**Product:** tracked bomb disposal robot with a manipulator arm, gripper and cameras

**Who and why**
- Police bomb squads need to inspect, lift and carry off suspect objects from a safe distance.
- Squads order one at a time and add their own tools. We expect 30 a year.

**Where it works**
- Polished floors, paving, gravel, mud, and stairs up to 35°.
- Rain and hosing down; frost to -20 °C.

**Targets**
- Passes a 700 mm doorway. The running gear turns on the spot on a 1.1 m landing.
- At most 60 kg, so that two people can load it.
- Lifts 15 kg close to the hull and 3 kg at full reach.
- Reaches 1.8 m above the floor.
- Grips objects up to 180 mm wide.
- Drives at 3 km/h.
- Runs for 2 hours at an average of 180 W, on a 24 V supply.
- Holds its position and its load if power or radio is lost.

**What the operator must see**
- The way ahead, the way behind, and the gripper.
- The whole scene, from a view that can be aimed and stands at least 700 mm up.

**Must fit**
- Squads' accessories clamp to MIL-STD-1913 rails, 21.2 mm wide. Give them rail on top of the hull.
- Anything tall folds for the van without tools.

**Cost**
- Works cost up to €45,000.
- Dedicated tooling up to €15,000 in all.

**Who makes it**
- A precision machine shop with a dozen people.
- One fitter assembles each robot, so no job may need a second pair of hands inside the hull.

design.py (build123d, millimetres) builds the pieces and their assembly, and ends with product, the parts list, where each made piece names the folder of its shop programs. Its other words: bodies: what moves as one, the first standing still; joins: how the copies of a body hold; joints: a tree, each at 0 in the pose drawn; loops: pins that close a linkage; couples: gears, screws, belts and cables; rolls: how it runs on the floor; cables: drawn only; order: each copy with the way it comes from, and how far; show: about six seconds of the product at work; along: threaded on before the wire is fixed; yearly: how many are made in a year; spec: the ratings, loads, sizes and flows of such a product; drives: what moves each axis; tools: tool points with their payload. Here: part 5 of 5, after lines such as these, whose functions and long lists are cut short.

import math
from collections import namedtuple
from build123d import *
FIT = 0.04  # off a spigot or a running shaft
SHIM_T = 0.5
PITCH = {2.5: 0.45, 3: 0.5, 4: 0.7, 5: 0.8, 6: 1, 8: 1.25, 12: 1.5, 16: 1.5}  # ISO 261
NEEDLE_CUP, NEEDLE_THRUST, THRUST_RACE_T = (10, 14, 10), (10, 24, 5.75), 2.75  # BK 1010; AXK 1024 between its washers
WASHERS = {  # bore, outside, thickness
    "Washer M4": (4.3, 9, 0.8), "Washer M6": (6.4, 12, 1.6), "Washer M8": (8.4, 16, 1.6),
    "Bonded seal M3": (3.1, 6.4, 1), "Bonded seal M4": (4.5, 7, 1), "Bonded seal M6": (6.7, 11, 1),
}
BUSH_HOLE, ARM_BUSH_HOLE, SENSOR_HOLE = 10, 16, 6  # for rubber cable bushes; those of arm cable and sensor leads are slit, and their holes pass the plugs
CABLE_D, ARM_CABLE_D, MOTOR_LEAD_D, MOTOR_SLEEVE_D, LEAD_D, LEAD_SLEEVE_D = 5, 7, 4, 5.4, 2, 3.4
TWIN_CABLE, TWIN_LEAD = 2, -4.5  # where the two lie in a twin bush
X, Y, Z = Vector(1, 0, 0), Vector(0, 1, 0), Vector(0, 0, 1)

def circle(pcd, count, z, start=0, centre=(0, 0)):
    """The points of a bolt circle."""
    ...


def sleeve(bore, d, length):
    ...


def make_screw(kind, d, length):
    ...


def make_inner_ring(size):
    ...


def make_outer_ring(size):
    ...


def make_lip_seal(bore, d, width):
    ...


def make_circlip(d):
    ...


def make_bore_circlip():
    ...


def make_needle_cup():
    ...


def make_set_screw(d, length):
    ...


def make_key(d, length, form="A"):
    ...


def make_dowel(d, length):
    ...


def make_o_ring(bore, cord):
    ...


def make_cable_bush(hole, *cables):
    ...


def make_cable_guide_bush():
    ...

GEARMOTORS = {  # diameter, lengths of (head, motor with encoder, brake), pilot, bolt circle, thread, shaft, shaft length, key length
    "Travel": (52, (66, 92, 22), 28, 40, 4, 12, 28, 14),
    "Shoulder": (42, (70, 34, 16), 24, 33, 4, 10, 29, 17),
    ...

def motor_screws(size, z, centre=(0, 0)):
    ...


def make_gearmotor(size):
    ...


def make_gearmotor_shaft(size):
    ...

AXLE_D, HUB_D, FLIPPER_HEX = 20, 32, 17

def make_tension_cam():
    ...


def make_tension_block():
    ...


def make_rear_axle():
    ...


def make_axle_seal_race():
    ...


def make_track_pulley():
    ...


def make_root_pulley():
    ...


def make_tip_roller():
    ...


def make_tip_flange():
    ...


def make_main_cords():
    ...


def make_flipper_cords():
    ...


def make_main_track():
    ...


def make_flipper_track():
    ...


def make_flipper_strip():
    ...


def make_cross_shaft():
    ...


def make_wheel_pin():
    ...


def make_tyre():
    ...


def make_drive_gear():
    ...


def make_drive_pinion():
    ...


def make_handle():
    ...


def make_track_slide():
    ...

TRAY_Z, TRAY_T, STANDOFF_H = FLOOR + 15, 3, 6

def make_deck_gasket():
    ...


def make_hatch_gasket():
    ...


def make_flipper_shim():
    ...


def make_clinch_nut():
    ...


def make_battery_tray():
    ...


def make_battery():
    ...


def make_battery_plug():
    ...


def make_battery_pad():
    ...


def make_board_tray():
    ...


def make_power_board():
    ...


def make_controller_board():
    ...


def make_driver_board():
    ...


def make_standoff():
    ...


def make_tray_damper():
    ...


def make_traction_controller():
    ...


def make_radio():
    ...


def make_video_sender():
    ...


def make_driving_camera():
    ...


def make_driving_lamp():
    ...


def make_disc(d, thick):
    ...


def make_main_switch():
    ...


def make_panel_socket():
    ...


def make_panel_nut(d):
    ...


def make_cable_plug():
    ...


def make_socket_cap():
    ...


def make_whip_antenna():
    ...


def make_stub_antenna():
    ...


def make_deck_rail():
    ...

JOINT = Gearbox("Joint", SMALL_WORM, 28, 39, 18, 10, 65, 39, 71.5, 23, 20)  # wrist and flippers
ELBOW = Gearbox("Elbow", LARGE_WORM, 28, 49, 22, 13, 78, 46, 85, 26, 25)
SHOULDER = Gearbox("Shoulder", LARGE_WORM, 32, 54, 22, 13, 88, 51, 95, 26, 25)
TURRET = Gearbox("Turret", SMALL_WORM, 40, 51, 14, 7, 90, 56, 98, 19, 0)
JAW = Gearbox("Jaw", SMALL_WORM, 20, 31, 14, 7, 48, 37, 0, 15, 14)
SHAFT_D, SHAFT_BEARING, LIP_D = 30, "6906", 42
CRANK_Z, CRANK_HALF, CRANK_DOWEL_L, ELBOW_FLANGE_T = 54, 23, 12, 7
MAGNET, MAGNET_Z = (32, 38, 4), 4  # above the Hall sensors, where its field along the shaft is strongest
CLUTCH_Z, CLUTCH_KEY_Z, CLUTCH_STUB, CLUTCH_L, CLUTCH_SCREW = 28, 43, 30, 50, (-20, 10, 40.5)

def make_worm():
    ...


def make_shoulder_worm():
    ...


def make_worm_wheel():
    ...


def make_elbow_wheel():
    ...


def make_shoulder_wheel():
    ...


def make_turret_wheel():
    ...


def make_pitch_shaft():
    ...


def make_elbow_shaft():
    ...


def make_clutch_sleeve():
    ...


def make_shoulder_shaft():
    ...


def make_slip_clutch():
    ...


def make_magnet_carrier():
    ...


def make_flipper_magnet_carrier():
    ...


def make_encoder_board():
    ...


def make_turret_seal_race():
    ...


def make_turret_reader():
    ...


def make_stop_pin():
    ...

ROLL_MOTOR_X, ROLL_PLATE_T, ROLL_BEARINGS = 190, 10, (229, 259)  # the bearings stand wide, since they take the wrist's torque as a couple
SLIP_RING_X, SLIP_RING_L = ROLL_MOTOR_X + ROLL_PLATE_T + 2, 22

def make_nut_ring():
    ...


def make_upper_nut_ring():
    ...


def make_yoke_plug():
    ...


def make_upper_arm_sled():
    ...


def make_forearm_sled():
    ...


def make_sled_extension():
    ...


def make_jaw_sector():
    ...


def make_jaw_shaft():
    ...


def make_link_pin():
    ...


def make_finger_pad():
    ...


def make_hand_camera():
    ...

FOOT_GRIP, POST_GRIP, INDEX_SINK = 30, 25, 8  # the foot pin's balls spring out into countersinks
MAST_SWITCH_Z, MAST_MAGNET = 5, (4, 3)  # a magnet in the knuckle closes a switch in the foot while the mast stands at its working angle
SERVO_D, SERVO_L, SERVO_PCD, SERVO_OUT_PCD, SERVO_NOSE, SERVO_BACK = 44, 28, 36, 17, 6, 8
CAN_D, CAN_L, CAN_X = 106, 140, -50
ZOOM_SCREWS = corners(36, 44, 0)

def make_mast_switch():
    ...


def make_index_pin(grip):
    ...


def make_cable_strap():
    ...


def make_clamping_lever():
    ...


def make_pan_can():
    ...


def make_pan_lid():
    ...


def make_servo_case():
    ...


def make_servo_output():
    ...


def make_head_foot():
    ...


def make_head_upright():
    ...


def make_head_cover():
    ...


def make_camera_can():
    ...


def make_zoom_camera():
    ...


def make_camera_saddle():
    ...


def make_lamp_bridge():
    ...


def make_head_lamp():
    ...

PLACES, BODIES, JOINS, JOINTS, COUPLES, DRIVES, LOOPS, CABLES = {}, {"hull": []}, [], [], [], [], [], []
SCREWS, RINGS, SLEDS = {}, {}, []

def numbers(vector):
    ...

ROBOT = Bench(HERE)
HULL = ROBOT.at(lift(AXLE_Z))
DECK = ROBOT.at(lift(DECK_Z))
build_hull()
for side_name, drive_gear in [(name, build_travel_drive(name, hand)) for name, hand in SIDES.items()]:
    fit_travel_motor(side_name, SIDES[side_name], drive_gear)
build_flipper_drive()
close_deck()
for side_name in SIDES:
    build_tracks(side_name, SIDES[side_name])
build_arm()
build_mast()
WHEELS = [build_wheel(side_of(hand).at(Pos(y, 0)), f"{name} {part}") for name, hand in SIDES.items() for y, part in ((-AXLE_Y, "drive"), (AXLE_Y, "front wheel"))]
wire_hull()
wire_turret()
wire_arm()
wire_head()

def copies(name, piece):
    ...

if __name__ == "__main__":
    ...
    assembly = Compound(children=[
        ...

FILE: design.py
        *copies("Board tray", make_board_tray()),  # Board tray
        *copies("Nut ring", make_nut_ring()),  # Nut ring
        *copies("Upper nut ring", make_upper_nut_ring()),  # Upper nut ring
        *copies("Magnet carrier", make_magnet_carrier()),  # Magnet carrier
        *copies("Flipper magnet carrier", make_flipper_magnet_carrier()),  # Flipper magnet carrier
        *copies("Pan can", make_pan_can()),  # Pan can
        *copies("Pan lid", make_pan_lid()),  # Pan lid
        *copies("Head foot", make_head_foot()),  # Head foot
        *copies("Head upright", make_head_upright()),  # Head upright
        *copies("Head cover", make_head_cover()),  # Head cover
        *copies("Camera can", make_camera_can()),  # Camera can
        *copies("Handle", make_handle()),  # Handle
        *copies("Flipper shim", make_flipper_shim()),  # Flipper shim
        *copies("Tension cam", make_tension_cam()),  # Tension cam
        *copies("Tension block", make_tension_block()),  # Tension block
        *copies("Axle seal race", make_axle_seal_race()),  # Axle seal race
        *copies("Turret seal race", make_turret_seal_race()),  # Turret seal race
        *copies("Rear axle", make_rear_axle()),  # Rear axle
        *copies("Cross shaft", make_cross_shaft()),  # Cross shaft
        *copies("Pitch shaft", make_pitch_shaft()),  # Pitch shaft
        *copies("Elbow shaft", make_elbow_shaft()),  # Elbow shaft
        *copies("Clutch sleeve", make_clutch_sleeve()),  # Clutch sleeve
        *copies("Shoulder shaft", make_shoulder_shaft()),  # Shoulder shaft
        *copies("Jaw shaft", make_jaw_shaft()),  # Jaw shaft
        *copies("Link pin", make_link_pin()),  # Link pin
        *copies("Drive gear", make_drive_gear()),  # Drive gear
        *copies("Drive pinion", make_drive_pinion()),  # Drive pinion
        *copies("Worm", make_worm()),  # Worm
        *copies("Shoulder worm", make_shoulder_worm()),  # Shoulder worm
        *copies("Track pulley", make_track_pulley()),  # Track pulley
        *copies("Root pulley", make_root_pulley()),  # Root pulley
        *copies("Tip roller", make_tip_roller()),  # Tip roller
        *copies("Tip flange", make_tip_flange()),  # Tip flange
        *copies("Track slide", make_track_slide()),  # Track slide
        *copies("Flipper strip", make_flipper_strip()),  # Flipper strip
        *copies("Main track", make_main_track()),  # Main track
        *copies("Flipper track", make_flipper_track()),  # Flipper track
        *copies("Finger pad", make_finger_pad()),  # Finger pad
        *copies("Battery pad", make_battery_pad()),  # Battery pad
        *copies("Deck gasket", make_deck_gasket()),  # Deck gasket
        *copies("Hatch gasket", make_hatch_gasket()),  # Hatch gasket
        *copies("Battery tray", make_battery_tray()),  # Battery tray
        *copies("Upper arm sled", make_upper_arm_sled()),  # Upper arm sled
        *copies("Forearm sled", make_forearm_sled()),  # Forearm sled
        *copies("Sled extension", make_sled_extension()),  # Sled extension
        *copies("Camera saddle", make_camera_saddle()),  # Camera saddle
        *copies("Lamp bridge", make_lamp_bridge()),  # Lamp bridge
        *copies("Power board", make_power_board()),  # Power board
        *copies("Controller board", make_controller_board()),  # Controller board
        *copies("Driver board", make_driver_board()),  # Driver board
        *copies("Encoder board", make_encoder_board()),  # Encoder board
        *copies("Travel gearmotor", make_gearmotor("Travel")),  # Travel gearmotor
        *copies("Travel gearmotor shaft", make_gearmotor_shaft("Travel")),  # Travel gearmotor shaft
        *copies("Shoulder gearmotor", make_gearmotor("Shoulder")),  # Shoulder gearmotor
        *copies("Shoulder gearmotor shaft", make_gearmotor_shaft("Shoulder")),  # Shoulder gearmotor shaft
        *copies("Elbow gearmotor", make_gearmotor("Elbow")),  # Elbow gearmotor
        *copies("Elbow gearmotor shaft", make_gearmotor_shaft("Elbow")),  # Elbow gearmotor shaft
        *copies("Joint gearmotor", make_gearmotor("Joint")),  # Joint gearmotor
        *copies("Joint gearmotor shaft", make_gearmotor_shaft("Joint")),  # Joint gearmotor shaft
        *copies("Turret gearmotor", make_gearmotor("Turret")),  # Turret gearmotor
        *copies("Turret gearmotor shaft", make_gearmotor_shaft("Turret")),  # Turret gearmotor shaft
        *copies("Jaw gearmotor", make_gearmotor("Jaw")),  # Jaw gearmotor
        *copies("Jaw gearmotor shaft", make_gearmotor_shaft("Jaw")),  # Jaw gearmotor shaft
        *copies("Roll gearmotor", make_gearmotor("Roll")),  # Roll gearmotor
        *copies("Roll gearmotor shaft", make_gearmotor_shaft("Roll")),  # Roll gearmotor shaft
        *copies("Worm wheel", make_worm_wheel()),  # Worm wheel
        *copies("Elbow wheel", make_elbow_wheel()),  # Elbow wheel
        *copies("Shoulder wheel", make_shoulder_wheel()),  # Shoulder wheel
        *copies("Turret wheel", make_turret_wheel()),  # Turret wheel
        *copies("Jaw sector", make_jaw_sector()),  # Jaw sector
        *copies("Bearing 6004 inner ring", make_inner_ring("6004")),  # Bearing 6004 inner ring
        *copies("Bearing 6004 outer ring", make_outer_ring("6004")),  # Bearing 6004 outer ring
        *copies("Bearing 6202 inner ring", make_inner_ring("6202")),  # Bearing 6202 inner ring
        *copies("Bearing 6202 outer ring", make_outer_ring("6202")),  # Bearing 6202 outer ring
        *copies("Bearing 6805 inner ring", make_inner_ring("6805")),  # Bearing 6805 inner ring
        *copies("Bearing 6805 outer ring", make_outer_ring("6805")),  # Bearing 6805 outer ring
        *copies("Bearing 6906 inner ring", make_inner_ring("6906")),  # Bearing 6906 inner ring
        *copies("Bearing 6906 outer ring", make_outer_ring("6906")),  # Bearing 6906 outer ring
        *copies("Bearing 7002 inner ring", make_inner_ring("7002")),  # Bearing 7002 inner ring
        *copies("Bearing 7002 outer ring", make_outer_ring("7002")),  # Bearing 7002 outer ring
        *copies("Bearing 30203 inner ring", make_inner_ring("30203")),  # Bearing 30203 inner ring
        *copies("Bearing 30203 outer ring", make_outer_ring("30203")),  # Bearing 30203 outer ring
        *copies("Needle bearing", make_needle_cup()),  # Needle bearing
        *copies("Thrust bearing", sleeve(NEEDLE_THRUST[0] + 0.2, NEEDLE_THRUST[1], NEEDLE_THRUST[2] - THRUST_RACE_T - 0.02)),  # Thrust bearing
        *copies("Thrust bearing race", sleeve(NEEDLE_THRUST[0] + FIT, NEEDLE_THRUST[1], THRUST_RACE_T)),  # Thrust bearing race
        *copies("Bearing RB6013 inner ring", make_inner_ring("RB6013")),  # Bearing RB6013 inner ring
        *copies("Bearing RB6013 outer ring", make_outer_ring("RB6013")),  # Bearing RB6013 outer ring
        *copies("Lip seal 25x42x7", make_lip_seal(25, 42, 7)),  # Lip seal 25x42x7
        *copies("Lip seal 35x47x7", make_lip_seal(35, 47, 7)),  # Lip seal 35x47x7
        *copies("Lip seal 35x42x4", make_lip_seal(35, 42, 4)),  # Lip seal 35x42x4
        *copies("Lip seal 30x42x4", make_lip_seal(30, 42, 4)),  # Lip seal 30x42x4
        *copies("Lip seal 70x78x5", make_lip_seal(70, 78, 5)),  # Lip seal 70x78x5
        *copies("Lip seal 20x26x4", make_lip_seal(20, 26, 4)),  # Lip seal 20x26x4
        *copies("Circlip 15", make_circlip(15)),  # Circlip 15
        *copies("Circlip 20", make_circlip(20)),  # Circlip 20
        *copies("Circlip 25", make_circlip(25)),  # Circlip 25
        *copies("Circlip 30", make_circlip(30)),  # Circlip 30
        *copies("Bore circlip 32", make_bore_circlip()),  # Bore circlip 32
        *copies("Key 5x5x14", make_key(14, 14, "B")),  # Key 5x5x14
        *copies("Key 6x6x14", make_key(20, 14)),  # Key 6x6x14
        *copies("Key 6x6x22", make_key(20, 22)),  # Key 6x6x22
        *copies("Key 8x7x20", make_key(SHAFT_D, JOINT.key, "B")),  # Key 8x7x20
        *copies("Key 8x7x25", make_key(SHAFT_D, SHOULDER.key, "B")),  # Key 8x7x25
        *copies("Dowel 4x12", make_dowel(4.01, CRANK_DOWEL_L)),  # Dowel 4x12
        *copies("Dowel 4x20", make_dowel(4, 20)),  # Dowel 4x20
        *copies("Dowel 6x20", make_dowel(6, 20)),  # Dowel 6x20
        *copies("Washer M4", sleeve(*WASHERS["Washer M4"])),  # Washer M4
        *copies("Washer M6", sleeve(*WASHERS["Washer M6"])),  # Washer M6
        *copies("Washer M8", sleeve(*WASHERS["Washer M8"])),  # Washer M8
        *copies("Jam nut M8", make_panel_nut(8)),  # Jam nut M8
        *copies("Bonded seal M3", sleeve(*WASHERS["Bonded seal M3"])),  # Bonded seal M3
        *copies("Bonded seal M4", sleeve(*WASHERS["Bonded seal M4"])),  # Bonded seal M4
        *copies("Bonded seal M6", sleeve(*WASHERS["Bonded seal M6"])),  # Bonded seal M6
        *copies("Clinch nut", make_clinch_nut()),  # Clinch nut
        *copies("Worm shim", sleeve(26, 31.9, SHIM_T)),  # Worm shim

        *copies("Shoulder worm shim", sleeve(33, 39.9, SHIM_T)),  # Shoulder worm shim
        *copies("Tip shim", sleeve(25.1, 29, SHIM_T)),  # Tip shim
        *copies("Lug shim", sleeve(5.2, 10, SHIM_T)),  # Lug shim
        *copies("Yoke plug", make_yoke_plug()),  # Yoke plug
        *copies("Vent membrane", make_disc(13, 0.3)),  # Vent membrane
        *copies("Battery plug", make_battery_plug()),  # Battery plug
        *copies("Panel nut M12", make_panel_nut(12)),  # Panel nut M12
        *copies("Panel nut M16", make_panel_nut(16)),  # Panel nut M16
        *copies("Cross shaft bush", sleeve(20, 23, 20)),  # Cross shaft bush
        *copies("Jaw bush", sleeve(14, 20, 8)),  # Jaw bush
        *copies("Thrust washer", sleeve(20.2, 36, 0.8)),  # Thrust washer
        *copies("Shim ring", sleeve(15.1, 21, 1)),  # Shim ring
        *copies("Slip clutch", make_slip_clutch()),  # Slip clutch
        *copies("Encoder magnet", sleeve(*MAGNET)),  # Encoder magnet
        *copies("Turret encoder ring", sleeve(66.05, 72, 8)),  # Turret encoder ring
        *copies("Turret encoder reader", make_turret_reader()),  # Turret encoder reader
        *copies("Mast switch", make_mast_switch()),  # Mast switch
        *copies("Mast magnet", make_disc(*MAST_MAGNET)),  # Mast magnet
        *copies("Stop pin", make_stop_pin()),  # Stop pin
        *copies("Slip ring stator", sleeve(24.2, 36.9, SLIP_RING_L)),  # Slip ring stator
        *copies("Slip ring rotor", sleeve(15.05, 24, SLIP_RING_L)),  # Slip ring rotor
        *copies("Head servo case", make_servo_case()),  # Head servo case
        *copies("Head servo output", make_servo_output()),  # Head servo output
        *copies("Tyre", make_tyre()),  # Tyre
        *copies("Main cords", make_main_cords()),  # Main cords
        *copies("Flipper cords", make_flipper_cords()),  # Flipper cords
        *copies("Wheel pin", make_wheel_pin()),  # Wheel pin
        *copies("Lead sleeve", sleeve(LEAD_D + 0.2, LEAD_SLEEVE_D, 8)),  # Lead sleeve
        *copies("Sensor grommet", sleeve(LEAD_D + 0.2, SENSOR_HOLE, 6)),  # Sensor grommet
        *copies("Cable sleeve", sleeve(MOTOR_LEAD_D + 0.2, MOTOR_SLEEVE_D, ROLL_PLATE_T)),  # Cable sleeve
        *copies("Clamping lever", make_clamping_lever()),  # Clamping lever
        *copies("Foot index pin", make_index_pin(FOOT_GRIP)),  # Foot index pin
        *copies("Post index pin", make_index_pin(POST_GRIP)),  # Post index pin
        *copies("Cable strap", make_cable_strap()),  # Cable strap
        *copies("Deck rail", make_deck_rail()),  # Deck rail
        *copies("Cable bush", make_cable_bush(BUSH_HOLE, (CABLE_D, 0))),  # Cable bush
        *copies("Arm cable bush", make_cable_bush(ARM_BUSH_HOLE, (ARM_CABLE_D, 0))),  # Arm cable bush
        *copies("Twin cable bush", make_cable_bush(ARM_BUSH_HOLE, (ARM_CABLE_D, TWIN_CABLE), (LEAD_D, TWIN_LEAD))),  # Twin cable bush
        *copies("Cable guide bush", make_cable_guide_bush()),  # Cable guide bush
        *copies("Battery", make_battery()),  # Battery
        *copies("Traction controller", make_traction_controller()),  # Traction controller
        *copies("Radio", make_radio()),  # Radio
        *copies("Video sender", make_video_sender()),  # Video sender
        *copies("Standoff", make_standoff()),  # Standoff
        *copies("Tray damper", make_tray_damper()),  # Tray damper
        *copies("Main switch", make_main_switch()),  # Main switch
        *copies("Panel socket", make_panel_socket()),  # Panel socket
        *copies("Cable plug", make_cable_plug()),  # Cable plug
        *copies("Socket cap", make_socket_cap()),  # Socket cap
        *copies("Whip antenna", make_whip_antenna()),  # Whip antenna
        *copies("Stub antenna", make_stub_antenna()),  # Stub antenna
        *copies("Driving camera", make_driving_camera()),  # Driving camera
        *copies("Driving camera window", make_disc(19.9, 2)),  # Driving camera window
        *copies("Driving lamp", make_driving_lamp()),  # Driving lamp
        *copies("Driving lamp lens", make_disc(13, 2)),  # Driving lamp lens
        *copies("Hand camera", make_hand_camera()),  # Hand camera
        *copies("Hand camera window", make_disc(49.7, 3)),  # Hand camera window
        *copies("Zoom camera", make_zoom_camera()),  # Zoom camera
        *copies("Camera window", make_disc(CAN_D - 3.5, 3)),  # Camera window
        *copies("Head lamp", make_head_lamp()),  # Head lamp
        *copies("Head lamp lens", make_disc(32, 3)),  # Head lamp lens
        *copies("Button screw M2.5x6, thread lock", make_screw("Button", 2.5, 6)),  # Button screw M2.5x6, thread lock
        *copies("Button screw M3x6, thread lock", make_screw("Button", 3, 6)),  # Button screw M3x6, thread lock
        *copies("Button screw M3x8, thread lock", make_screw("Button", 3, 8)),  # Button screw M3x8, thread lock
        *copies("Button screw M3x10, thread lock", make_screw("Button", 3, 10)),  # Button screw M3x10, thread lock
        *copies("Button screw M3x16, thread lock", make_screw("Button", 3, 16)),  # Button screw M3x16, thread lock
        *copies("Button screw M4x6, thread lock", make_screw("Button", 4, 6)),  # Button screw M4x6, thread lock
        *copies("Button screw M4x8, thread lock", make_screw("Button", 4, 8)),  # Button screw M4x8, thread lock
        *copies("Button screw M4x10, thread lock", make_screw("Button", 4, 10)),  # Button screw M4x10, thread lock
        *copies("Button screw M4x12, thread lock", make_screw("Button", 4, 12)),  # Button screw M4x12, thread lock
        *copies("Button screw M5x10, thread lock", make_screw("Button", 5, 10)),  # Button screw M5x10, thread lock
        *copies("Button screw M6x8, thread lock", make_screw("Button", 6, 8)),  # Button screw M6x8, thread lock
        *copies("Button screw M6x20, thread lock", make_screw("Button", 6, 20)),  # Button screw M6x20, thread lock
        *copies("Cap screw M3x8, thread lock", make_screw("Cap", 3, 8)),  # Cap screw M3x8, thread lock
        *copies("Cap screw M3x20, thread lock", make_screw("Cap", 3, 20)),  # Cap screw M3x20, thread lock
        *copies("Cap screw M4x12, thread lock", make_screw("Cap", 4, 12)),  # Cap screw M4x12, thread lock
        *copies("Cap screw M4x14, thread lock", make_screw("Cap", 4, 14)),  # Cap screw M4x14, thread lock
        *copies("Cap screw M4x16, thread lock", make_screw("Cap", 4, 16)),  # Cap screw M4x16, thread lock
        *copies("Cap screw M4x25, thread lock", make_screw("Cap", 4, 25)),  # Cap screw M4x25, thread lock
        *copies("Cap screw M4x50, thread lock", make_screw("Cap", 4, 50)),  # Cap screw M4x50, thread lock
        *copies("Cap screw M4x60, thread lock", make_screw("Cap", 4, 60)),  # Cap screw M4x60, thread lock
        *copies("Cap screw M5x14, thread lock", make_screw("Cap", 5, 14)),  # Cap screw M5x14, thread lock
        *copies("Cap screw M5x18, thread lock", make_screw("Cap", 5, 18)),  # Cap screw M5x18, thread lock
        *copies("Cap screw M5x30, thread lock", make_screw("Cap", 5, 30)),  # Cap screw M5x30, thread lock
        *copies("Cap screw M8x30, thread lock", make_screw("Cap", 8, 30)),  # Cap screw M8x30, thread lock
        *copies("Cap screw M8x40, thread lock", make_screw("Cap", 8, 40)),  # Cap screw M8x40, thread lock
        *copies("Countersunk screw M3x8, thread lock", make_screw("Countersunk", 3, 8)),  # Countersunk screw M3x8, thread lock
        *copies("Countersunk screw M3x10, thread lock", make_screw("Countersunk", 3, 10)),  # Countersunk screw M3x10, thread lock
        *copies("Countersunk screw M3x12, thread lock", make_screw("Countersunk", 3, 12)),  # Countersunk screw M3x12, thread lock
        *copies("Countersunk screw M3x14, thread lock", make_screw("Countersunk", 3, 14)),  # Countersunk screw M3x14, thread lock
        *copies("Countersunk screw M4x12, thread lock", make_screw("Countersunk", 4, 12)),  # Countersunk screw M4x12, thread lock
        *copies("Countersunk screw M4x14, thread lock", make_screw("Countersunk", 4, 14)),  # Countersunk screw M4x14, thread lock
        *copies("Countersunk screw M4x16, thread lock", make_screw("Countersunk", 4, 16)),  # Countersunk screw M4x16, thread lock
        *copies("Countersunk screw M4x22, thread lock", make_screw("Countersunk", 4, 22)),  # Countersunk screw M4x22, thread lock
        *copies("Countersunk screw M5x22, thread lock", make_screw("Countersunk", 5, 22)),  # Countersunk screw M5x22, thread lock
        *copies("Countersunk screw M6x16, thread lock", make_screw("Countersunk", 6, 16)),  # Countersunk screw M6x16, thread lock
        *copies("Countersunk screw M6x20, thread lock", make_screw("Countersunk", 6, 20)),  # Countersunk screw M6x20, thread lock
        *copies("Set screw M3x4, thread lock", make_set_screw(3, 4)),  # Set screw M3x4, thread lock
        *copies("Set screw M3x6, thread lock", make_set_screw(3, 6)),  # Set screw M3x6, thread lock
        *copies("Tapping screw 2.9x6.5", make_screw("Tapping", 2.9, 6.5)),  # Tapping screw 2.9x6.5
        *copies("Tapping screw 2.9x9.5", make_screw("Tapping", 2.9, 9.5)),  # Tapping screw 2.9x9.5
        *copies("Tapping screw 2.9x13", make_screw("Tapping", 2.9, 13)),  # Tapping screw 2.9x13
        *copies("Tapping screw 2.9x25", make_screw("Tapping", 2.9, 25)),  # Tapping screw 2.9x25
        *copies("O-ring 21x1.5", make_o_ring(21, 1.5)),  # O-ring 21x1.5
        *copies("O-ring 26x1.5", make_o_ring(26, 1.5)),  # O-ring 26x1.5
        *copies("O-ring 37x1.5", make_o_ring(37, 1.5)),  # O-ring 37x1.5
        *copies("O-ring 51x1.5", make_o_ring(51, 1.5)),  # O-ring 51x1.5
        *copies("O-ring 62x1.5", make_o_ring(62, 1.5)),  # O-ring 62x1.5
        *copies("O-ring 75x1.5", make_o_ring(75, 1.5)),  # O-ring 75x1.5
        *copies("O-ring 85x1.5", make_o_ring(85, 1.5)),  # O-ring 85x1.5
        *copies("O-ring 102x2", make_o_ring(102, 2)),  # O-ring 102x2
        *copies("O-ring 113x1.5", make_o_ring(113, 1.5)),  # O-ring 113x1.5
    ])


# ---------------------------------------------------------------- product
AL, HARD_AL, SHEET = "aluminium 6061-T6", "aluminium 7075-T6", "aluminium 5052-H32"
SHAFT, CASE_STEEL, STAINLESS, BRONZE = "alloy steel 42CrMo4", "case-hardening steel 16MnCr5", "stainless steel 304", "phosphor bronze"
ACETAL, EPDM = "acetal (POM)", "rubber EPDM"
OLIVE, GREY, BLACK, BRIGHT = "#50554a paint", "#585a62 paint", "#1f2024 paint", "anodised aluminium"
STEEL, NICKEL, OILED, MOTOR_BLACK = "stainless steel", "nickel", "blackened steel", "#2a2b2e paint"
PLASTIC, RUBBER, TRACK_GREY, LENS, LAMP_LENS = "black plastic", "black rubber", "#b9bfbd plastic", "#10141c plastic", "#e8e6d8 plastic"
TRAVEL_MOTOR = "brushless planetary gear motor 52 mm, 24 V 200 W, 21 to 1, 200 rpm, 8.5 N m, with brake and encoder"
SHOULDER_MOTOR = "brushless flat planetary gear motor 42 mm, 24 V 150 W, 91 to 1, 75 rpm, 15 N m, 22.5 peak, with brake and absolute encoder"
ELBOW_MOTOR = "brushless flat planetary gear motor 42 mm, 24 V 150 W, 81 to 1, 85 rpm, 13 N m, 19.5 peak, with brake and absolute encoder"
JOINT_MOTOR = "brushless flat planetary gear motor 32 mm, 24 V 110 W, 79 to 1, 100 rpm, 8 N m, 12 peak, with brake and absolute encoder"
TURRET_MOTOR = "brushless flat planetary gear motor 32 mm, 24 V 90 W, 66 to 1, 120 rpm, 5.4 N m, 8 peak, with brake and absolute encoder"
JAW_MOTOR = "brushless flat planetary gear motor 32 mm, 24 V 60 W, 159 to 1, 50 rpm, 8 N m, 12 peak, with brake and multi-turn absolute encoder"
ROLL_MOTOR = "brushless flat planetary gear motor 26 mm, 24 V 20 W, 794 to 1, 10 rpm, 8 N m, with brake and multi-turn absolute encoder"
HEAD_SERVO = "hollow servo actuator 44 mm, 12 V, 2 N m, 10 rpm, with brake, driver and absolute encoder"
SLIP_RING = "through-bore slip ring 15 x 37 x 22, 9 ways, 4 A"
THRUST_BEARING = "needle thrust bearing AXK 1024 with washers AS and LS"
DRIVING_LAMP, HEAD_LAMP = "sealed LED lamp 12 V 1 W", "sealed LED spot lamp 12 V 3 W"
CLUTCH_THREAD = {"male": False, "d": 8, "pitch": PITCH[8], "from": numbers(Vector(CLUTCH_SCREW) - Y * 11), "to": numbers(Vector(CLUTCH_SCREW) - Y * 32)}
STANDARDS = {"Cap": "ISO4762 M", "Button": "ISO7380 M", "Countersunk": "ISO10642 M", "Set": "ISO4026 M", "Tapping": "TAPPING "}


def made(material, finish, *names):
    return {name: {"folder": name.lower().replace(" ", "_"), "material": material, "finish": finish} for name in names}


def unit(sold_as, material, finish, grams, **more):
    return {"bought": sold_as, "material": material, "finish": finish, "grams": grams, **more}


def wheel_unit(box, finished, grams):
    """Throated wheels take a hob of their worm's size, and come from the gear maker."""
    return unit(f"throated worm wheel DIN 3975, module {box.worm.module:g}, {box.teeth} teeth, for a right-hand single-start worm of {box.worm.d:g}, CuSn12Ni, {finished}", BRONZE, "bronze", grams)


def threads(d, points, depth, pitch=None):
    return [{"male": False, "d": d, "pitch": pitch or PITCH[d], "from": [x, y, z], "to": [x, y, z + depth]} for x, y, z in points]


def stud(d, z0, z1, pitch=None):
    return [{"male": True, "d": d, "pitch": pitch or PITCH[d], "from": [0, 0, z0], "to": [0, 0, z1]}]


def motor_threads(size):
    return threads(GEARMOTORS[size][4], motor_screws(size, 0), -2 * GEARMOTORS[size][4])


product = {
    "name": "Tracked bomb disposal robot",
    "yearly": 30,
    "pieces": {
        **made(AL, OLIVE, "Left wall", "Right wall", "Nose", "Deck", "Battery hatch"),
        **made(SHEET, OLIVE, "Hull pan"),
        **made(AL, BLACK, "Front panel", "Window plate", "Rear bezel", "Rear carrier", "Front carrier", "Rear hub", "Wheel spacer", "Front hub", "Wheel hub", "Rim", "Bead ring",
               "Slide bracket", "Bracket spacer", "Tension block", "Tip flange", "Turret base", "Shoulder housing", "Shoulder cover", "Shoulder worm cap",
               "Yoke block", "Yoke cap", "Upper arm tube", "Elbow neck", "Elbow housing", "Elbow cover", "Elbow worm cap", "Joint housing", "Joint cover", "Worm cap", "Sensor cap", "Crank",
               "Crank cap", "Elbow crank", "Elbow crank cap", "Forearm tube", "Wrist neck", "Arm collar", "Forearm collar", "Camera collar", "Hand tube", "Roll housing", "Gripper body",
               "Gripper worm cap", "Gripper cover", "Finger", "Camera bar", "Hand camera can", "Mast foot", "Mast knuckle", "Post knuckle", "Mast tube"),
        **made(HARD_AL, BLACK, "Flipper frame", "Tip carrier", "Front axle", "Stub axle", "Turret hub", "Yoke cheek", "Roll spindle", "Driven link", "Guide link"),
        **made(AL, BRIGHT, "Tip spindle", "Drive case", "Flipper housing", "Turret case", "Turret pan", "Turret spacer", "Motor flange", "Elbow motor flange",
               "Roll motor plate", "Board tray", "Nut ring", "Upper nut ring", "Magnet carrier", "Flipper magnet carrier"),
        **made(AL, GREY, "Pan can", "Pan lid", "Head foot", "Head upright", "Head cover", "Camera can"),
        **made(STAINLESS, STEEL, "Handle", "Flipper shim", "Tension cam"),
        **made("stainless steel 420", STEEL, "Axle seal race", "Turret seal race"),
        **made(SHAFT, NICKEL, "Rear axle", "Cross shaft", "Pitch shaft", "Elbow shaft", "Clutch sleeve", "Shoulder shaft", "Jaw shaft", "Link pin"),
        **made(SHAFT, OILED, "Drive gear", "Drive pinion"),
        **made(CASE_STEEL, STEEL, "Worm", "Shoulder worm"),
        **made(ACETAL, PLASTIC, "Track pulley", "Root pulley", "Tip roller", "Track slide", "Flipper strip"),
        **made("rubber NR", TRACK_GREY, "Main track", "Flipper track"),
        **made(EPDM, RUBBER, "Finger pad"),
        **made("foam", "dark grey foam", "Battery pad", "Deck gasket", "Hatch gasket"),
        **made("PA12", PLASTIC, "Battery tray", "Upper arm sled", "Forearm sled", "Sled extension", "Camera saddle", "Lamp bridge"),
        **made("FR4", "green", "Power board", "Controller board", "Driver board", "Encoder board"),
        "Travel gearmotor": unit(TRAVEL_MOTOR, "steel", MOTOR_BLACK, 1250, threads=motor_threads("Travel")),
        "Travel gearmotor shaft": unit(TRAVEL_MOTOR, "steel", STEEL, 30),
        "Shoulder gearmotor": unit(SHOULDER_MOTOR, "steel", MOTOR_BLACK, 800, threads=motor_threads("Shoulder")),
        "Shoulder gearmotor shaft": unit(SHOULDER_MOTOR, "steel", STEEL, 20),
        "Elbow gearmotor": unit(ELBOW_MOTOR, "steel", MOTOR_BLACK, 800, threads=motor_threads("Elbow")),
        "Elbow gearmotor shaft": unit(ELBOW_MOTOR, "steel", STEEL, 20),
        "Joint gearmotor": unit(JOINT_MOTOR, "steel", MOTOR_BLACK, 470, threads=motor_threads("Joint")),
        "Joint gearmotor shaft": unit(JOINT_MOTOR, "steel", STEEL, 12),
        "Turret gearmotor": unit(TURRET_MOTOR, "steel", MOTOR_BLACK, 440, threads=motor_threads("Turret")),
        "Turret gearmotor shaft": unit(TURRET_MOTOR, "steel", STEEL, 12),
        "Jaw gearmotor": unit(JAW_MOTOR, "steel", MOTOR_BLACK, 400, threads=motor_threads("Jaw")),
        "Jaw gearmotor shaft": unit(JAW_MOTOR, "steel", STEEL, 12),
        "Roll gearmotor": unit(ROLL_MOTOR, "steel", MOTOR_BLACK, 250, threads=motor_threads("Roll")),
        "Roll gearmotor shaft": unit(ROLL_MOTOR, "steel", STEEL, 10),
        "Worm wheel": wheel_unit(JOINT, "bore 30 with two keyways", 290),
        "Elbow wheel": wheel_unit(ELBOW, "bore 30 with two keyways", 650),
        "Shoulder wheel": wheel_unit(SHOULDER, "bore 30 with two keyways", 750),
        "Turret wheel": wheel_unit(TURRET, "bored and drilled as a ring", 325),
        "Jaw sector": wheel_unit(JAW, "bore 14 with two keyways, cut to a sector", 75),
        "Bearing 6004 inner ring": {"bought": "BEARING 6004"},
        "Bearing 6004 outer ring": {"bought": "BEARING 6004"},
        "Bearing 6202 inner ring": {"bought": "BEARING 6202"},
        "Bearing 6202 outer ring": {"bought": "BEARING 6202"},
        "Bearing 6805 inner ring": {"bought": "BEARING 6805"},
        "Bearing 6805 outer ring": {"bought": "BEARING 6805"},
        "Bearing 6906 inner ring": unit("sealed ball bearing 6906, 30 x 47 x 9", "bearing steel", STEEL, 17),
        "Bearing 6906 outer ring": unit("sealed ball bearing 6906, 30 x 47 x 9", "bearing steel", STEEL, 28),
        "Bearing 7002 inner ring": unit("angular contact ball bearing 7002, 30 degrees, 15 x 32 x 9", "bearing steel", STEEL, 11),
        "Bearing 7002 outer ring": unit("angular contact ball bearing 7002, 30 degrees, 15 x 32 x 9", "bearing steel", STEEL, 19),
        "Bearing 30203 inner ring": unit("tapered roller bearing, bore 17, outside 40, 13.25 wide", "bearing steel", STEEL, 30),
        "Bearing 30203 outer ring": unit("tapered roller bearing, bore 17, outside 40, 13.25 wide", "bearing steel", STEEL, 48),
        "Needle bearing": unit("drawn cup needle bearing BK 1010, closed end, 10 x 14 x 10", "bearing steel", STEEL, 4.5),
        "Thrust bearing": unit(THRUST_BEARING, "bearing steel", STEEL, 6),
        "Thrust bearing race": unit(THRUST_BEARING, "bearing steel", STEEL, 8),
        "Bearing RB6013 inner ring": unit("crossed roller bearing 60 x 90 x 13, 24.3 kN", "bearing steel", STEEL, 114),
        "Bearing RB6013 outer ring": unit("crossed roller bearing 60 x 90 x 13, 24.3 kN", "bearing steel", STEEL, 186),
        "Lip seal 25x42x7": unit("shaft seal 25 x 42 x 7", "rubber NBR", RUBBER, 10),
        "Lip seal 35x47x7": unit("shaft seal 35 x 47 x 7", "rubber NBR", RUBBER, 8),
        "Lip seal 35x42x4": unit("shaft seal 35 x 42 x 4", "rubber NBR", RUBBER, 3),
        "Lip seal 30x42x4": unit("shaft seal 30 x 42 x 4", "rubber NBR", RUBBER, 4),
        "Lip seal 70x78x5": unit("shaft seal 70 x 78 x 5", "rubber NBR", RUBBER, 7),
        "Lip seal 20x26x4": unit("shaft seal 20 x 26 x 4", "rubber NBR", RUBBER, 1),
        "Circlip 15": unit("external circlip DIN 471, 15", "spring steel", OILED, 0.8, flexible=True),
        "Circlip 20": unit("external circlip DIN 471, 20", "spring steel", OILED, 1.5, flexible=True),
        "Circlip 25": unit("external circlip DIN 471, 25", "spring steel", OILED, 2.3, flexible=True),
        "Circlip 30": unit("external circlip DIN 471, 30", "spring steel", OILED, 3.3, flexible=True),
        "Bore circlip 32": unit("internal circlip DIN 472, 32", "spring steel", OILED, 2.2, flexible=True),
        "Key 5x5x14": unit("parallel key DIN 6885 B 5 x 5 x 14", "steel C45", STEEL, 2.5),
        "Key 6x6x14": unit("parallel key DIN 6885 A 6 x 6 x 14", "steel C45", STEEL, 3.6),
        "Key 6x6x22": unit("parallel key DIN 6885 A 6 x 6 x 22", "steel C45", STEEL, 5.7),
        "Key 8x7x20": unit("parallel key DIN 6885 B 8 x 7 x 20", "steel C45", STEEL, 8.8),
        "Key 8x7x25": unit("parallel key DIN 6885 B 8 x 7 x 25", "steel C45", STEEL, 11),
        "Dowel 4x12": unit("hardened dowel pin 4 m6 x 12, steel, ISO 8734", "bearing steel", STEEL, 1.2),
        "Dowel 4x20": {"bought": "ISO2338 4x20"},
        "Dowel 6x20": {"bought": "ISO2338 6x20"},
        "Washer M4": {"bought": "ISO7089 M4"},
        "Washer M6": {"bought": "ISO7089 M6"},
        "Washer M8": {"bought": "ISO7089 M8"},
        "Jam nut M8": {"bought": "ISO4035 M8", "finish": STEEL},
        "Bonded seal M3": unit("bonded seal 3.1 x 6.4 x 1, nitrile lip", "stainless steel", STEEL, 0.15),
        "Bonded seal M4": unit("bonded seal 4.5 x 7 x 1, nitrile lip", "stainless steel", STEEL, 0.15),
        "Bonded seal M6": unit("bonded seal 6.7 x 11 x 1, nitrile lip", "stainless steel", STEEL, 0.4),
        "Clinch nut": unit("blind self-clinching nut M4 for a 5.4 hole", "stainless steel", STEEL, 2.3, threads=threads(4, [(0, 0, -1.4)], 6.7)),
        "Worm shim": unit("shim ring 26 x 32 x 0.5", "steel", STEEL, 1.1),
        "Shoulder worm shim": unit("shim ring 33 x 40 x 0.5", "steel", STEEL, 1.6),
        "Tip shim": unit("shim ring 25 x 29 x 0.5", "stainless steel", STEEL, 0.7),
        "Lug shim": unit("shim ring DIN 988, 5 x 10 x 0.5", "stainless steel", STEEL, 0.2),
        "Yoke plug": unit("rubber blanking plug for a 41 bore", EPDM, RUBBER, 6),
        "Vent membrane": unit("self-adhesive vent membrane 13 on a polyester backing", "polyester", "white plastic", 0.1),
        "Battery plug": unit("keyed angle plug XT60, 60 A", "plastic", PLASTIC, 9),
        "Panel nut M12": unit("panel nut M12 x 1.5", "brass", NICKEL, 4, threads=threads(12, [(0, 0, 0)], 4)),
        "Panel nut M16": unit("panel nut M16 x 1.5", "brass", NICKEL, 5, threads=threads(16, [(0, 0, 0)], 4)),
        "Cross shaft bush": unit("wrapped bush 20 x 23 x 20, PTFE lined", "bronze", "bronze", 15),
        "Jaw bush": unit("sintered bush 14 x 20 x 8", "sintered bronze", "bronze", 9),
        "Thrust washer": unit("PTFE thrust washer 20 x 36 x 0.8", "PTFE", "white plastic", 1.2),
        "Shim ring": unit("shim ring DIN 988, 15 x 21 x 1", "stainless steel", STEEL, 1.3),
        "Slip clutch": unit("friction slip clutch 110 N m, keyed hub 30, clamping hub 20", "steel", OILED, 750, threads=[CLUTCH_THREAD]),
        "Encoder magnet": unit("ring magnet 38 x 32 x 4, magnetised across", "neodymium", NICKEL, 10),
        "Turret encoder ring": unit("magnetic encoder ring 72, bore 66, absolute", "steel", STEEL, 35),
        "Turret encoder reader": unit("magnetic encoder reader, M6 barrel, absolute 14 bit, 5 V", "stainless steel", STEEL, 8, threads=stud(6, 0, -19)),
        "Mast switch": unit("sealed reed switch, M6 barrel 32 long, normally open, pull-in 3 mT at most, drop-out 1.5 mT at least, 30 V 0.2 A", "stainless steel", STEEL, 9, threads=stud(6, 0, -32)),
        "Mast magnet": {"bought": "MAGNET 4x3"},
        "Stop pin": unit("stop pin 14 x 18 with M8 stud and hexagon socket", "stainless steel", OILED, 25, threads=stud(8, 0, -11)),
        "Slip ring stator": unit(SLIP_RING, "plastic", PLASTIC, 22),
        "Slip ring rotor": unit(SLIP_RING, "plastic", "brass", 12),
        "Head servo case": unit(HEAD_SERVO, "aluminium", BLACK, 95, threads=threads(3, circle(SERVO_PCD, 4, 0, 45), -7)),
        "Head servo output": unit(HEAD_SERVO, "aluminium", BRIGHT, 20),
        "Tyre": unit("knobbly tyre 240 x 73 with foam insert, for a 164 bead-lock rim", "rubber", "#34373c plastic", 560),
        "Main cords": unit("endless wound aramid cord band 41 x 1, 1460 round, rubberised, 20 kN", "aramid fabric", "#c8a838 plastic", 70),
        "Flipper cords": unit("endless wound aramid cord band 21 x 1, 861 round, rubberised, 10 kN", "aramid fabric", "#c8a838 plastic", 21),
        "Wheel pin": unit("locking pin 6 x 32 with knob and self-locking M6 tip", "stainless steel", STEEL, 13, threads=stud(6, 6 - HUB_D, -HUB_D)),
        "Lead sleeve": unit("rubber grommet sleeve 2.2 x 3.4 x 8", EPDM, RUBBER, 0.1),
        "Sensor grommet": unit("slit rubber grommet sleeve 2.2 x 6 x 6", EPDM, RUBBER, 0.2),
        "Cable sleeve": unit("rubber grommet sleeve 4.2 x 5.4 x 10", EPDM, RUBBER, 0.1),
        "Clamping lever": unit("clamping lever with M8 stud 25 long, handle 78", "zinc", "#d8dade paint", 85, threads=stud(8, 0, -25)),
        "Foot index pin": unit("ball lock pin 6, grip 30, with push button", "stainless steel", STEEL, 16),
        "Post index pin": unit("ball lock pin 6, grip 25, with push button", "stainless steel", STEEL, 14),
        "Cable strap": unit("cable tie, 8 wide", "PA6", PLASTIC, 1.5, flexible=True),
        "Deck rail": unit("accessory rail MIL-STD-1913, 260 long", "aluminium", BLACK, 90),
        "Cable bush": unit("rubber cable grommet for a 10 hole and a 5 cable", EPDM, RUBBER, 0.7),
        "Arm cable bush": unit("slit rubber cable grommet for a 16 hole and a 7 cable", EPDM, RUBBER, 1.8),
        "Twin cable bush": unit("slit rubber cable grommet for a 16 hole and cables of 7 and 2", EPDM, RUBBER, 1.8),
        "Cable guide bush": unit("flanged plastic bush 16 x 18 x 12", "PA6", PLASTIC, 1),
        "Battery": unit("lithium-ion battery pack 25.2 V 17.5 Ah 441 Wh with protection board, thermistor and 50 A fuse", "plastic", "#28406a plastic", 2700),
        "Traction controller": unit("brushless servo controller 24 V 15 A, 30 A peak, RS-485, with brake output and digital input", "aluminium", BRIGHT, 90),
        "Radio": unit("radio modem 868 MHz 5 V 2 W", "aluminium", BRIGHT, 50),
        "Video sender": unit("video sender 2.4 GHz 12 V 6 W with four camera inputs", "aluminium", BLACK, 65),
        "Standoff": unit("hexagon standoff M3 x 6, male and female", "brass", NICKEL, 1.2, threads=stud(3, 0, -4) + threads(3, [(0, 0, STANDOFF_H)], 0.6 - STANDOFF_H)),
        "Tray damper": unit("rubber buffer mount 15 x 15 M4, two tapped holes", "rubber", RUBBER, 7, threads=threads(4, [(0, 0, 0), (0, 0, 11)], 4)),
        "Main switch": unit("sealed rotary main switch 30 V 5 A, M16", "plastic", PLASTIC, 25, threads=stud(16, 0, -22)),
        "Panel socket": unit("sealed M12 panel socket, 2 power and 6 signal contacts, 16 A", "brass", NICKEL, 16, threads=stud(12, 0, -13) + stud(12, 4, 12, 1)),
        "Cable plug": unit("sealed M12 cable plug, keyed, 16 A", "plastic", PLASTIC, 18, threads=threads(12, [(0, 0, 4)], 8, 1)),
        "Socket cap": unit("M12 dust cap", "plastic", PLASTIC, 3, threads=threads(12, [(0, 0, 4)], 8, 1)),
        "Whip antenna": unit("whip antenna 868 MHz 50 ohm, M12 mount with sprung hinge, folds 90 degrees", "plastic", PLASTIC, 42, threads=stud(12, 0, -10)),
        "Stub antenna": unit("stub antenna 2.4 GHz 50 ohm, M12 mount", "plastic", PLASTIC, 18, threads=stud(12, 0, -10)),
        "Driving camera": unit("sealed wide-angle camera 12 V 1 W", "aluminium", BRIGHT, 22),
        "Driving camera window": unit("glass window 20 x 2", "glass", LENS, 1.5),
        "Driving lamp": unit(DRIVING_LAMP, "aluminium", BLACK, 8),
        "Driving lamp lens": unit(DRIVING_LAMP, "glass", LAMP_LENS, 0.6),
        "Hand camera": unit("camera module with LED ring 12 V 3 W", "plastic", "#55585e plastic", 70, threads=threads(3, circle(32, 2, 0), 6)),
        "Hand camera window": unit("glass window 50 x 3", "glass", "clear", 15),
        "Zoom camera": unit("zoom block camera 12 V 4 W", "plastic", PLASTIC, 240, threads=threads(3, ZOOM_SCREWS, 6)),
        "Camera window": unit("glass window 102.5 x 3", "glass", "clear", 62),
        "Head lamp": unit(HEAD_LAMP, "aluminium", GREY, 60),
        "Head lamp lens": unit(HEAD_LAMP, "glass", LAMP_LENS, 6),
        **{name: {"bought": f"{STANDARDS[kind]}{d}x{length}", "finish": STEEL} for name, (kind, d, length) in SCREWS.items()},
        **{name: {"bought": f"ORING {bore:g}x{cord:g}"} for name, (bore, cord) in RINGS.items()},
    },
    "bodies": BODIES,
    # "weld" is TIG. "glue" is epoxy, but sealant on windows, cameras and grommets, retainer on pinions, and their own backing on foams and vents
    # "press": seals, bushes, keys and dowels are sold oversize, and an inner ring on an axle or joint shaft is a push fit that a circlip keeps
    # Caps, panels and screwed tube ends that have no O-ring are laid in liquid sealant, which is not drawn
    "joins": JOINS,
    "joints": JOINTS,
    "loops": LOOPS,
    "couples": COUPLES,
    "drives": DRIVES,  # every motor has a brake that closes without current; the worm drives are rated at an efficiency of 0.35
    "rolls": {"along": [0, 1, 0], "wheels": WHEELS},
    # At full reach only ahead, with the flippers lowered. 15 kg close in, with the hand hanging.
    "tools": [{"on": "Finger pad-1", "at": numbers(PLACES["Finger pad"][0].position), "payload_kg": 3}],
    # Rails, all from the power board:
    #   battery, 25.2 V, with a 50 A fuse in the pack, by two wires of 6 mm2; the tail socket charges it at 4 A
    #   drive rail, 25.2 V, 50 A, precharged, behind two relays in series: the main switch, or the console's stop button through radio and controller, drops both
    #   left and right traction, a 20 A fuse each, by 2 x 2.5 mm2: 8 A at rated torque, 18 A at the peak
    #   hull bus and arm bus, a 15 A fuse each, by two contacts and two cores of 1 mm2 a pole; each cable also carries 12 V, RS-485 and video
    #   12 V, 2 A for cameras, video sender and the drivers' counters; 12 V, 2 A for camera head and lamps; 5 V, 2 A for controller and radio
    # Travel motors, with their brakes and encoders: a traction controller each, by an 8 mm cable.
    # Every other gear motor, with its brake and encoder: the motor plug of its own three-phase driver board, by nine cores. Joint sensors: the same board, by 2 mm leads.
    # Each driver feeds its brake through a fast 0.5 A fuse, and its encoder and sensor from a short-proof 5 V, 1 A converter.
    # Flippers, shoulder and turret: the three drivers on the hull bus.
    # Elbow: the driver in the upper arm, on the arm bus, which loops from the deck through the hollow shoulder shaft.
    # Jaws, roll and wrist: the three drivers in the forearm. Hand camera: 12 V and video from the last driver's bus outlet.
    # The hand's cable forks to roll motor, camera, and the slip ring of the jaw motor.
    # Jaw motor, 2.5 A and 3.75 A at the peak: one 4 mm cable of 3 x 0.5 and 6 x 0.08 mm2, before the slip ring and after it.
    # Elbow and wrist twist their cables over 390 and 435 mm between the bushes: 345 degrees a metre at most.
    # Mast switch: the left traction controller's input, by a 2 mm lead; the controller reads it over the bus.
    # Pan and tilt servos, zoom camera, head lamps: the controller's head socket, by the cable up the mast, whose six cores pass the pan servo without their sheath.
    # Driving cameras and lamps: the controller's front and rear sockets. Antennas: 2.5 mm coaxial cables from radio and video sender.
    "cables": CABLES,  # each is drawn as its sheath, which holds all its cores, out and back
    "order": ROBOT.steps,
    "show": [
        {"move": {"roll": 350, "flippers": 45, "camera pan": 38}, "seconds": 1.5},
        {"move": {"shoulder": -42, "elbow": 32, "wrist": -25, "flippers": -28, "camera tilt": -25}, "seconds": 1.5},
        {"move": {"jaws": 50}, "seconds": 0.8},
        {"move": {"shoulder": -28, "elbow": 62, "wrist": -5, "camera tilt": 15}, "seconds": 1.2},
        {"move": {"turret": -50, "wrist roll": 90, "camera pan": -10}, "seconds": 1.3},
    ],
    "spec": {"grams": 45000, "volts": 24, "watts": 180, "run_hours": 2, "use": "vehicle, outdoor"},
}
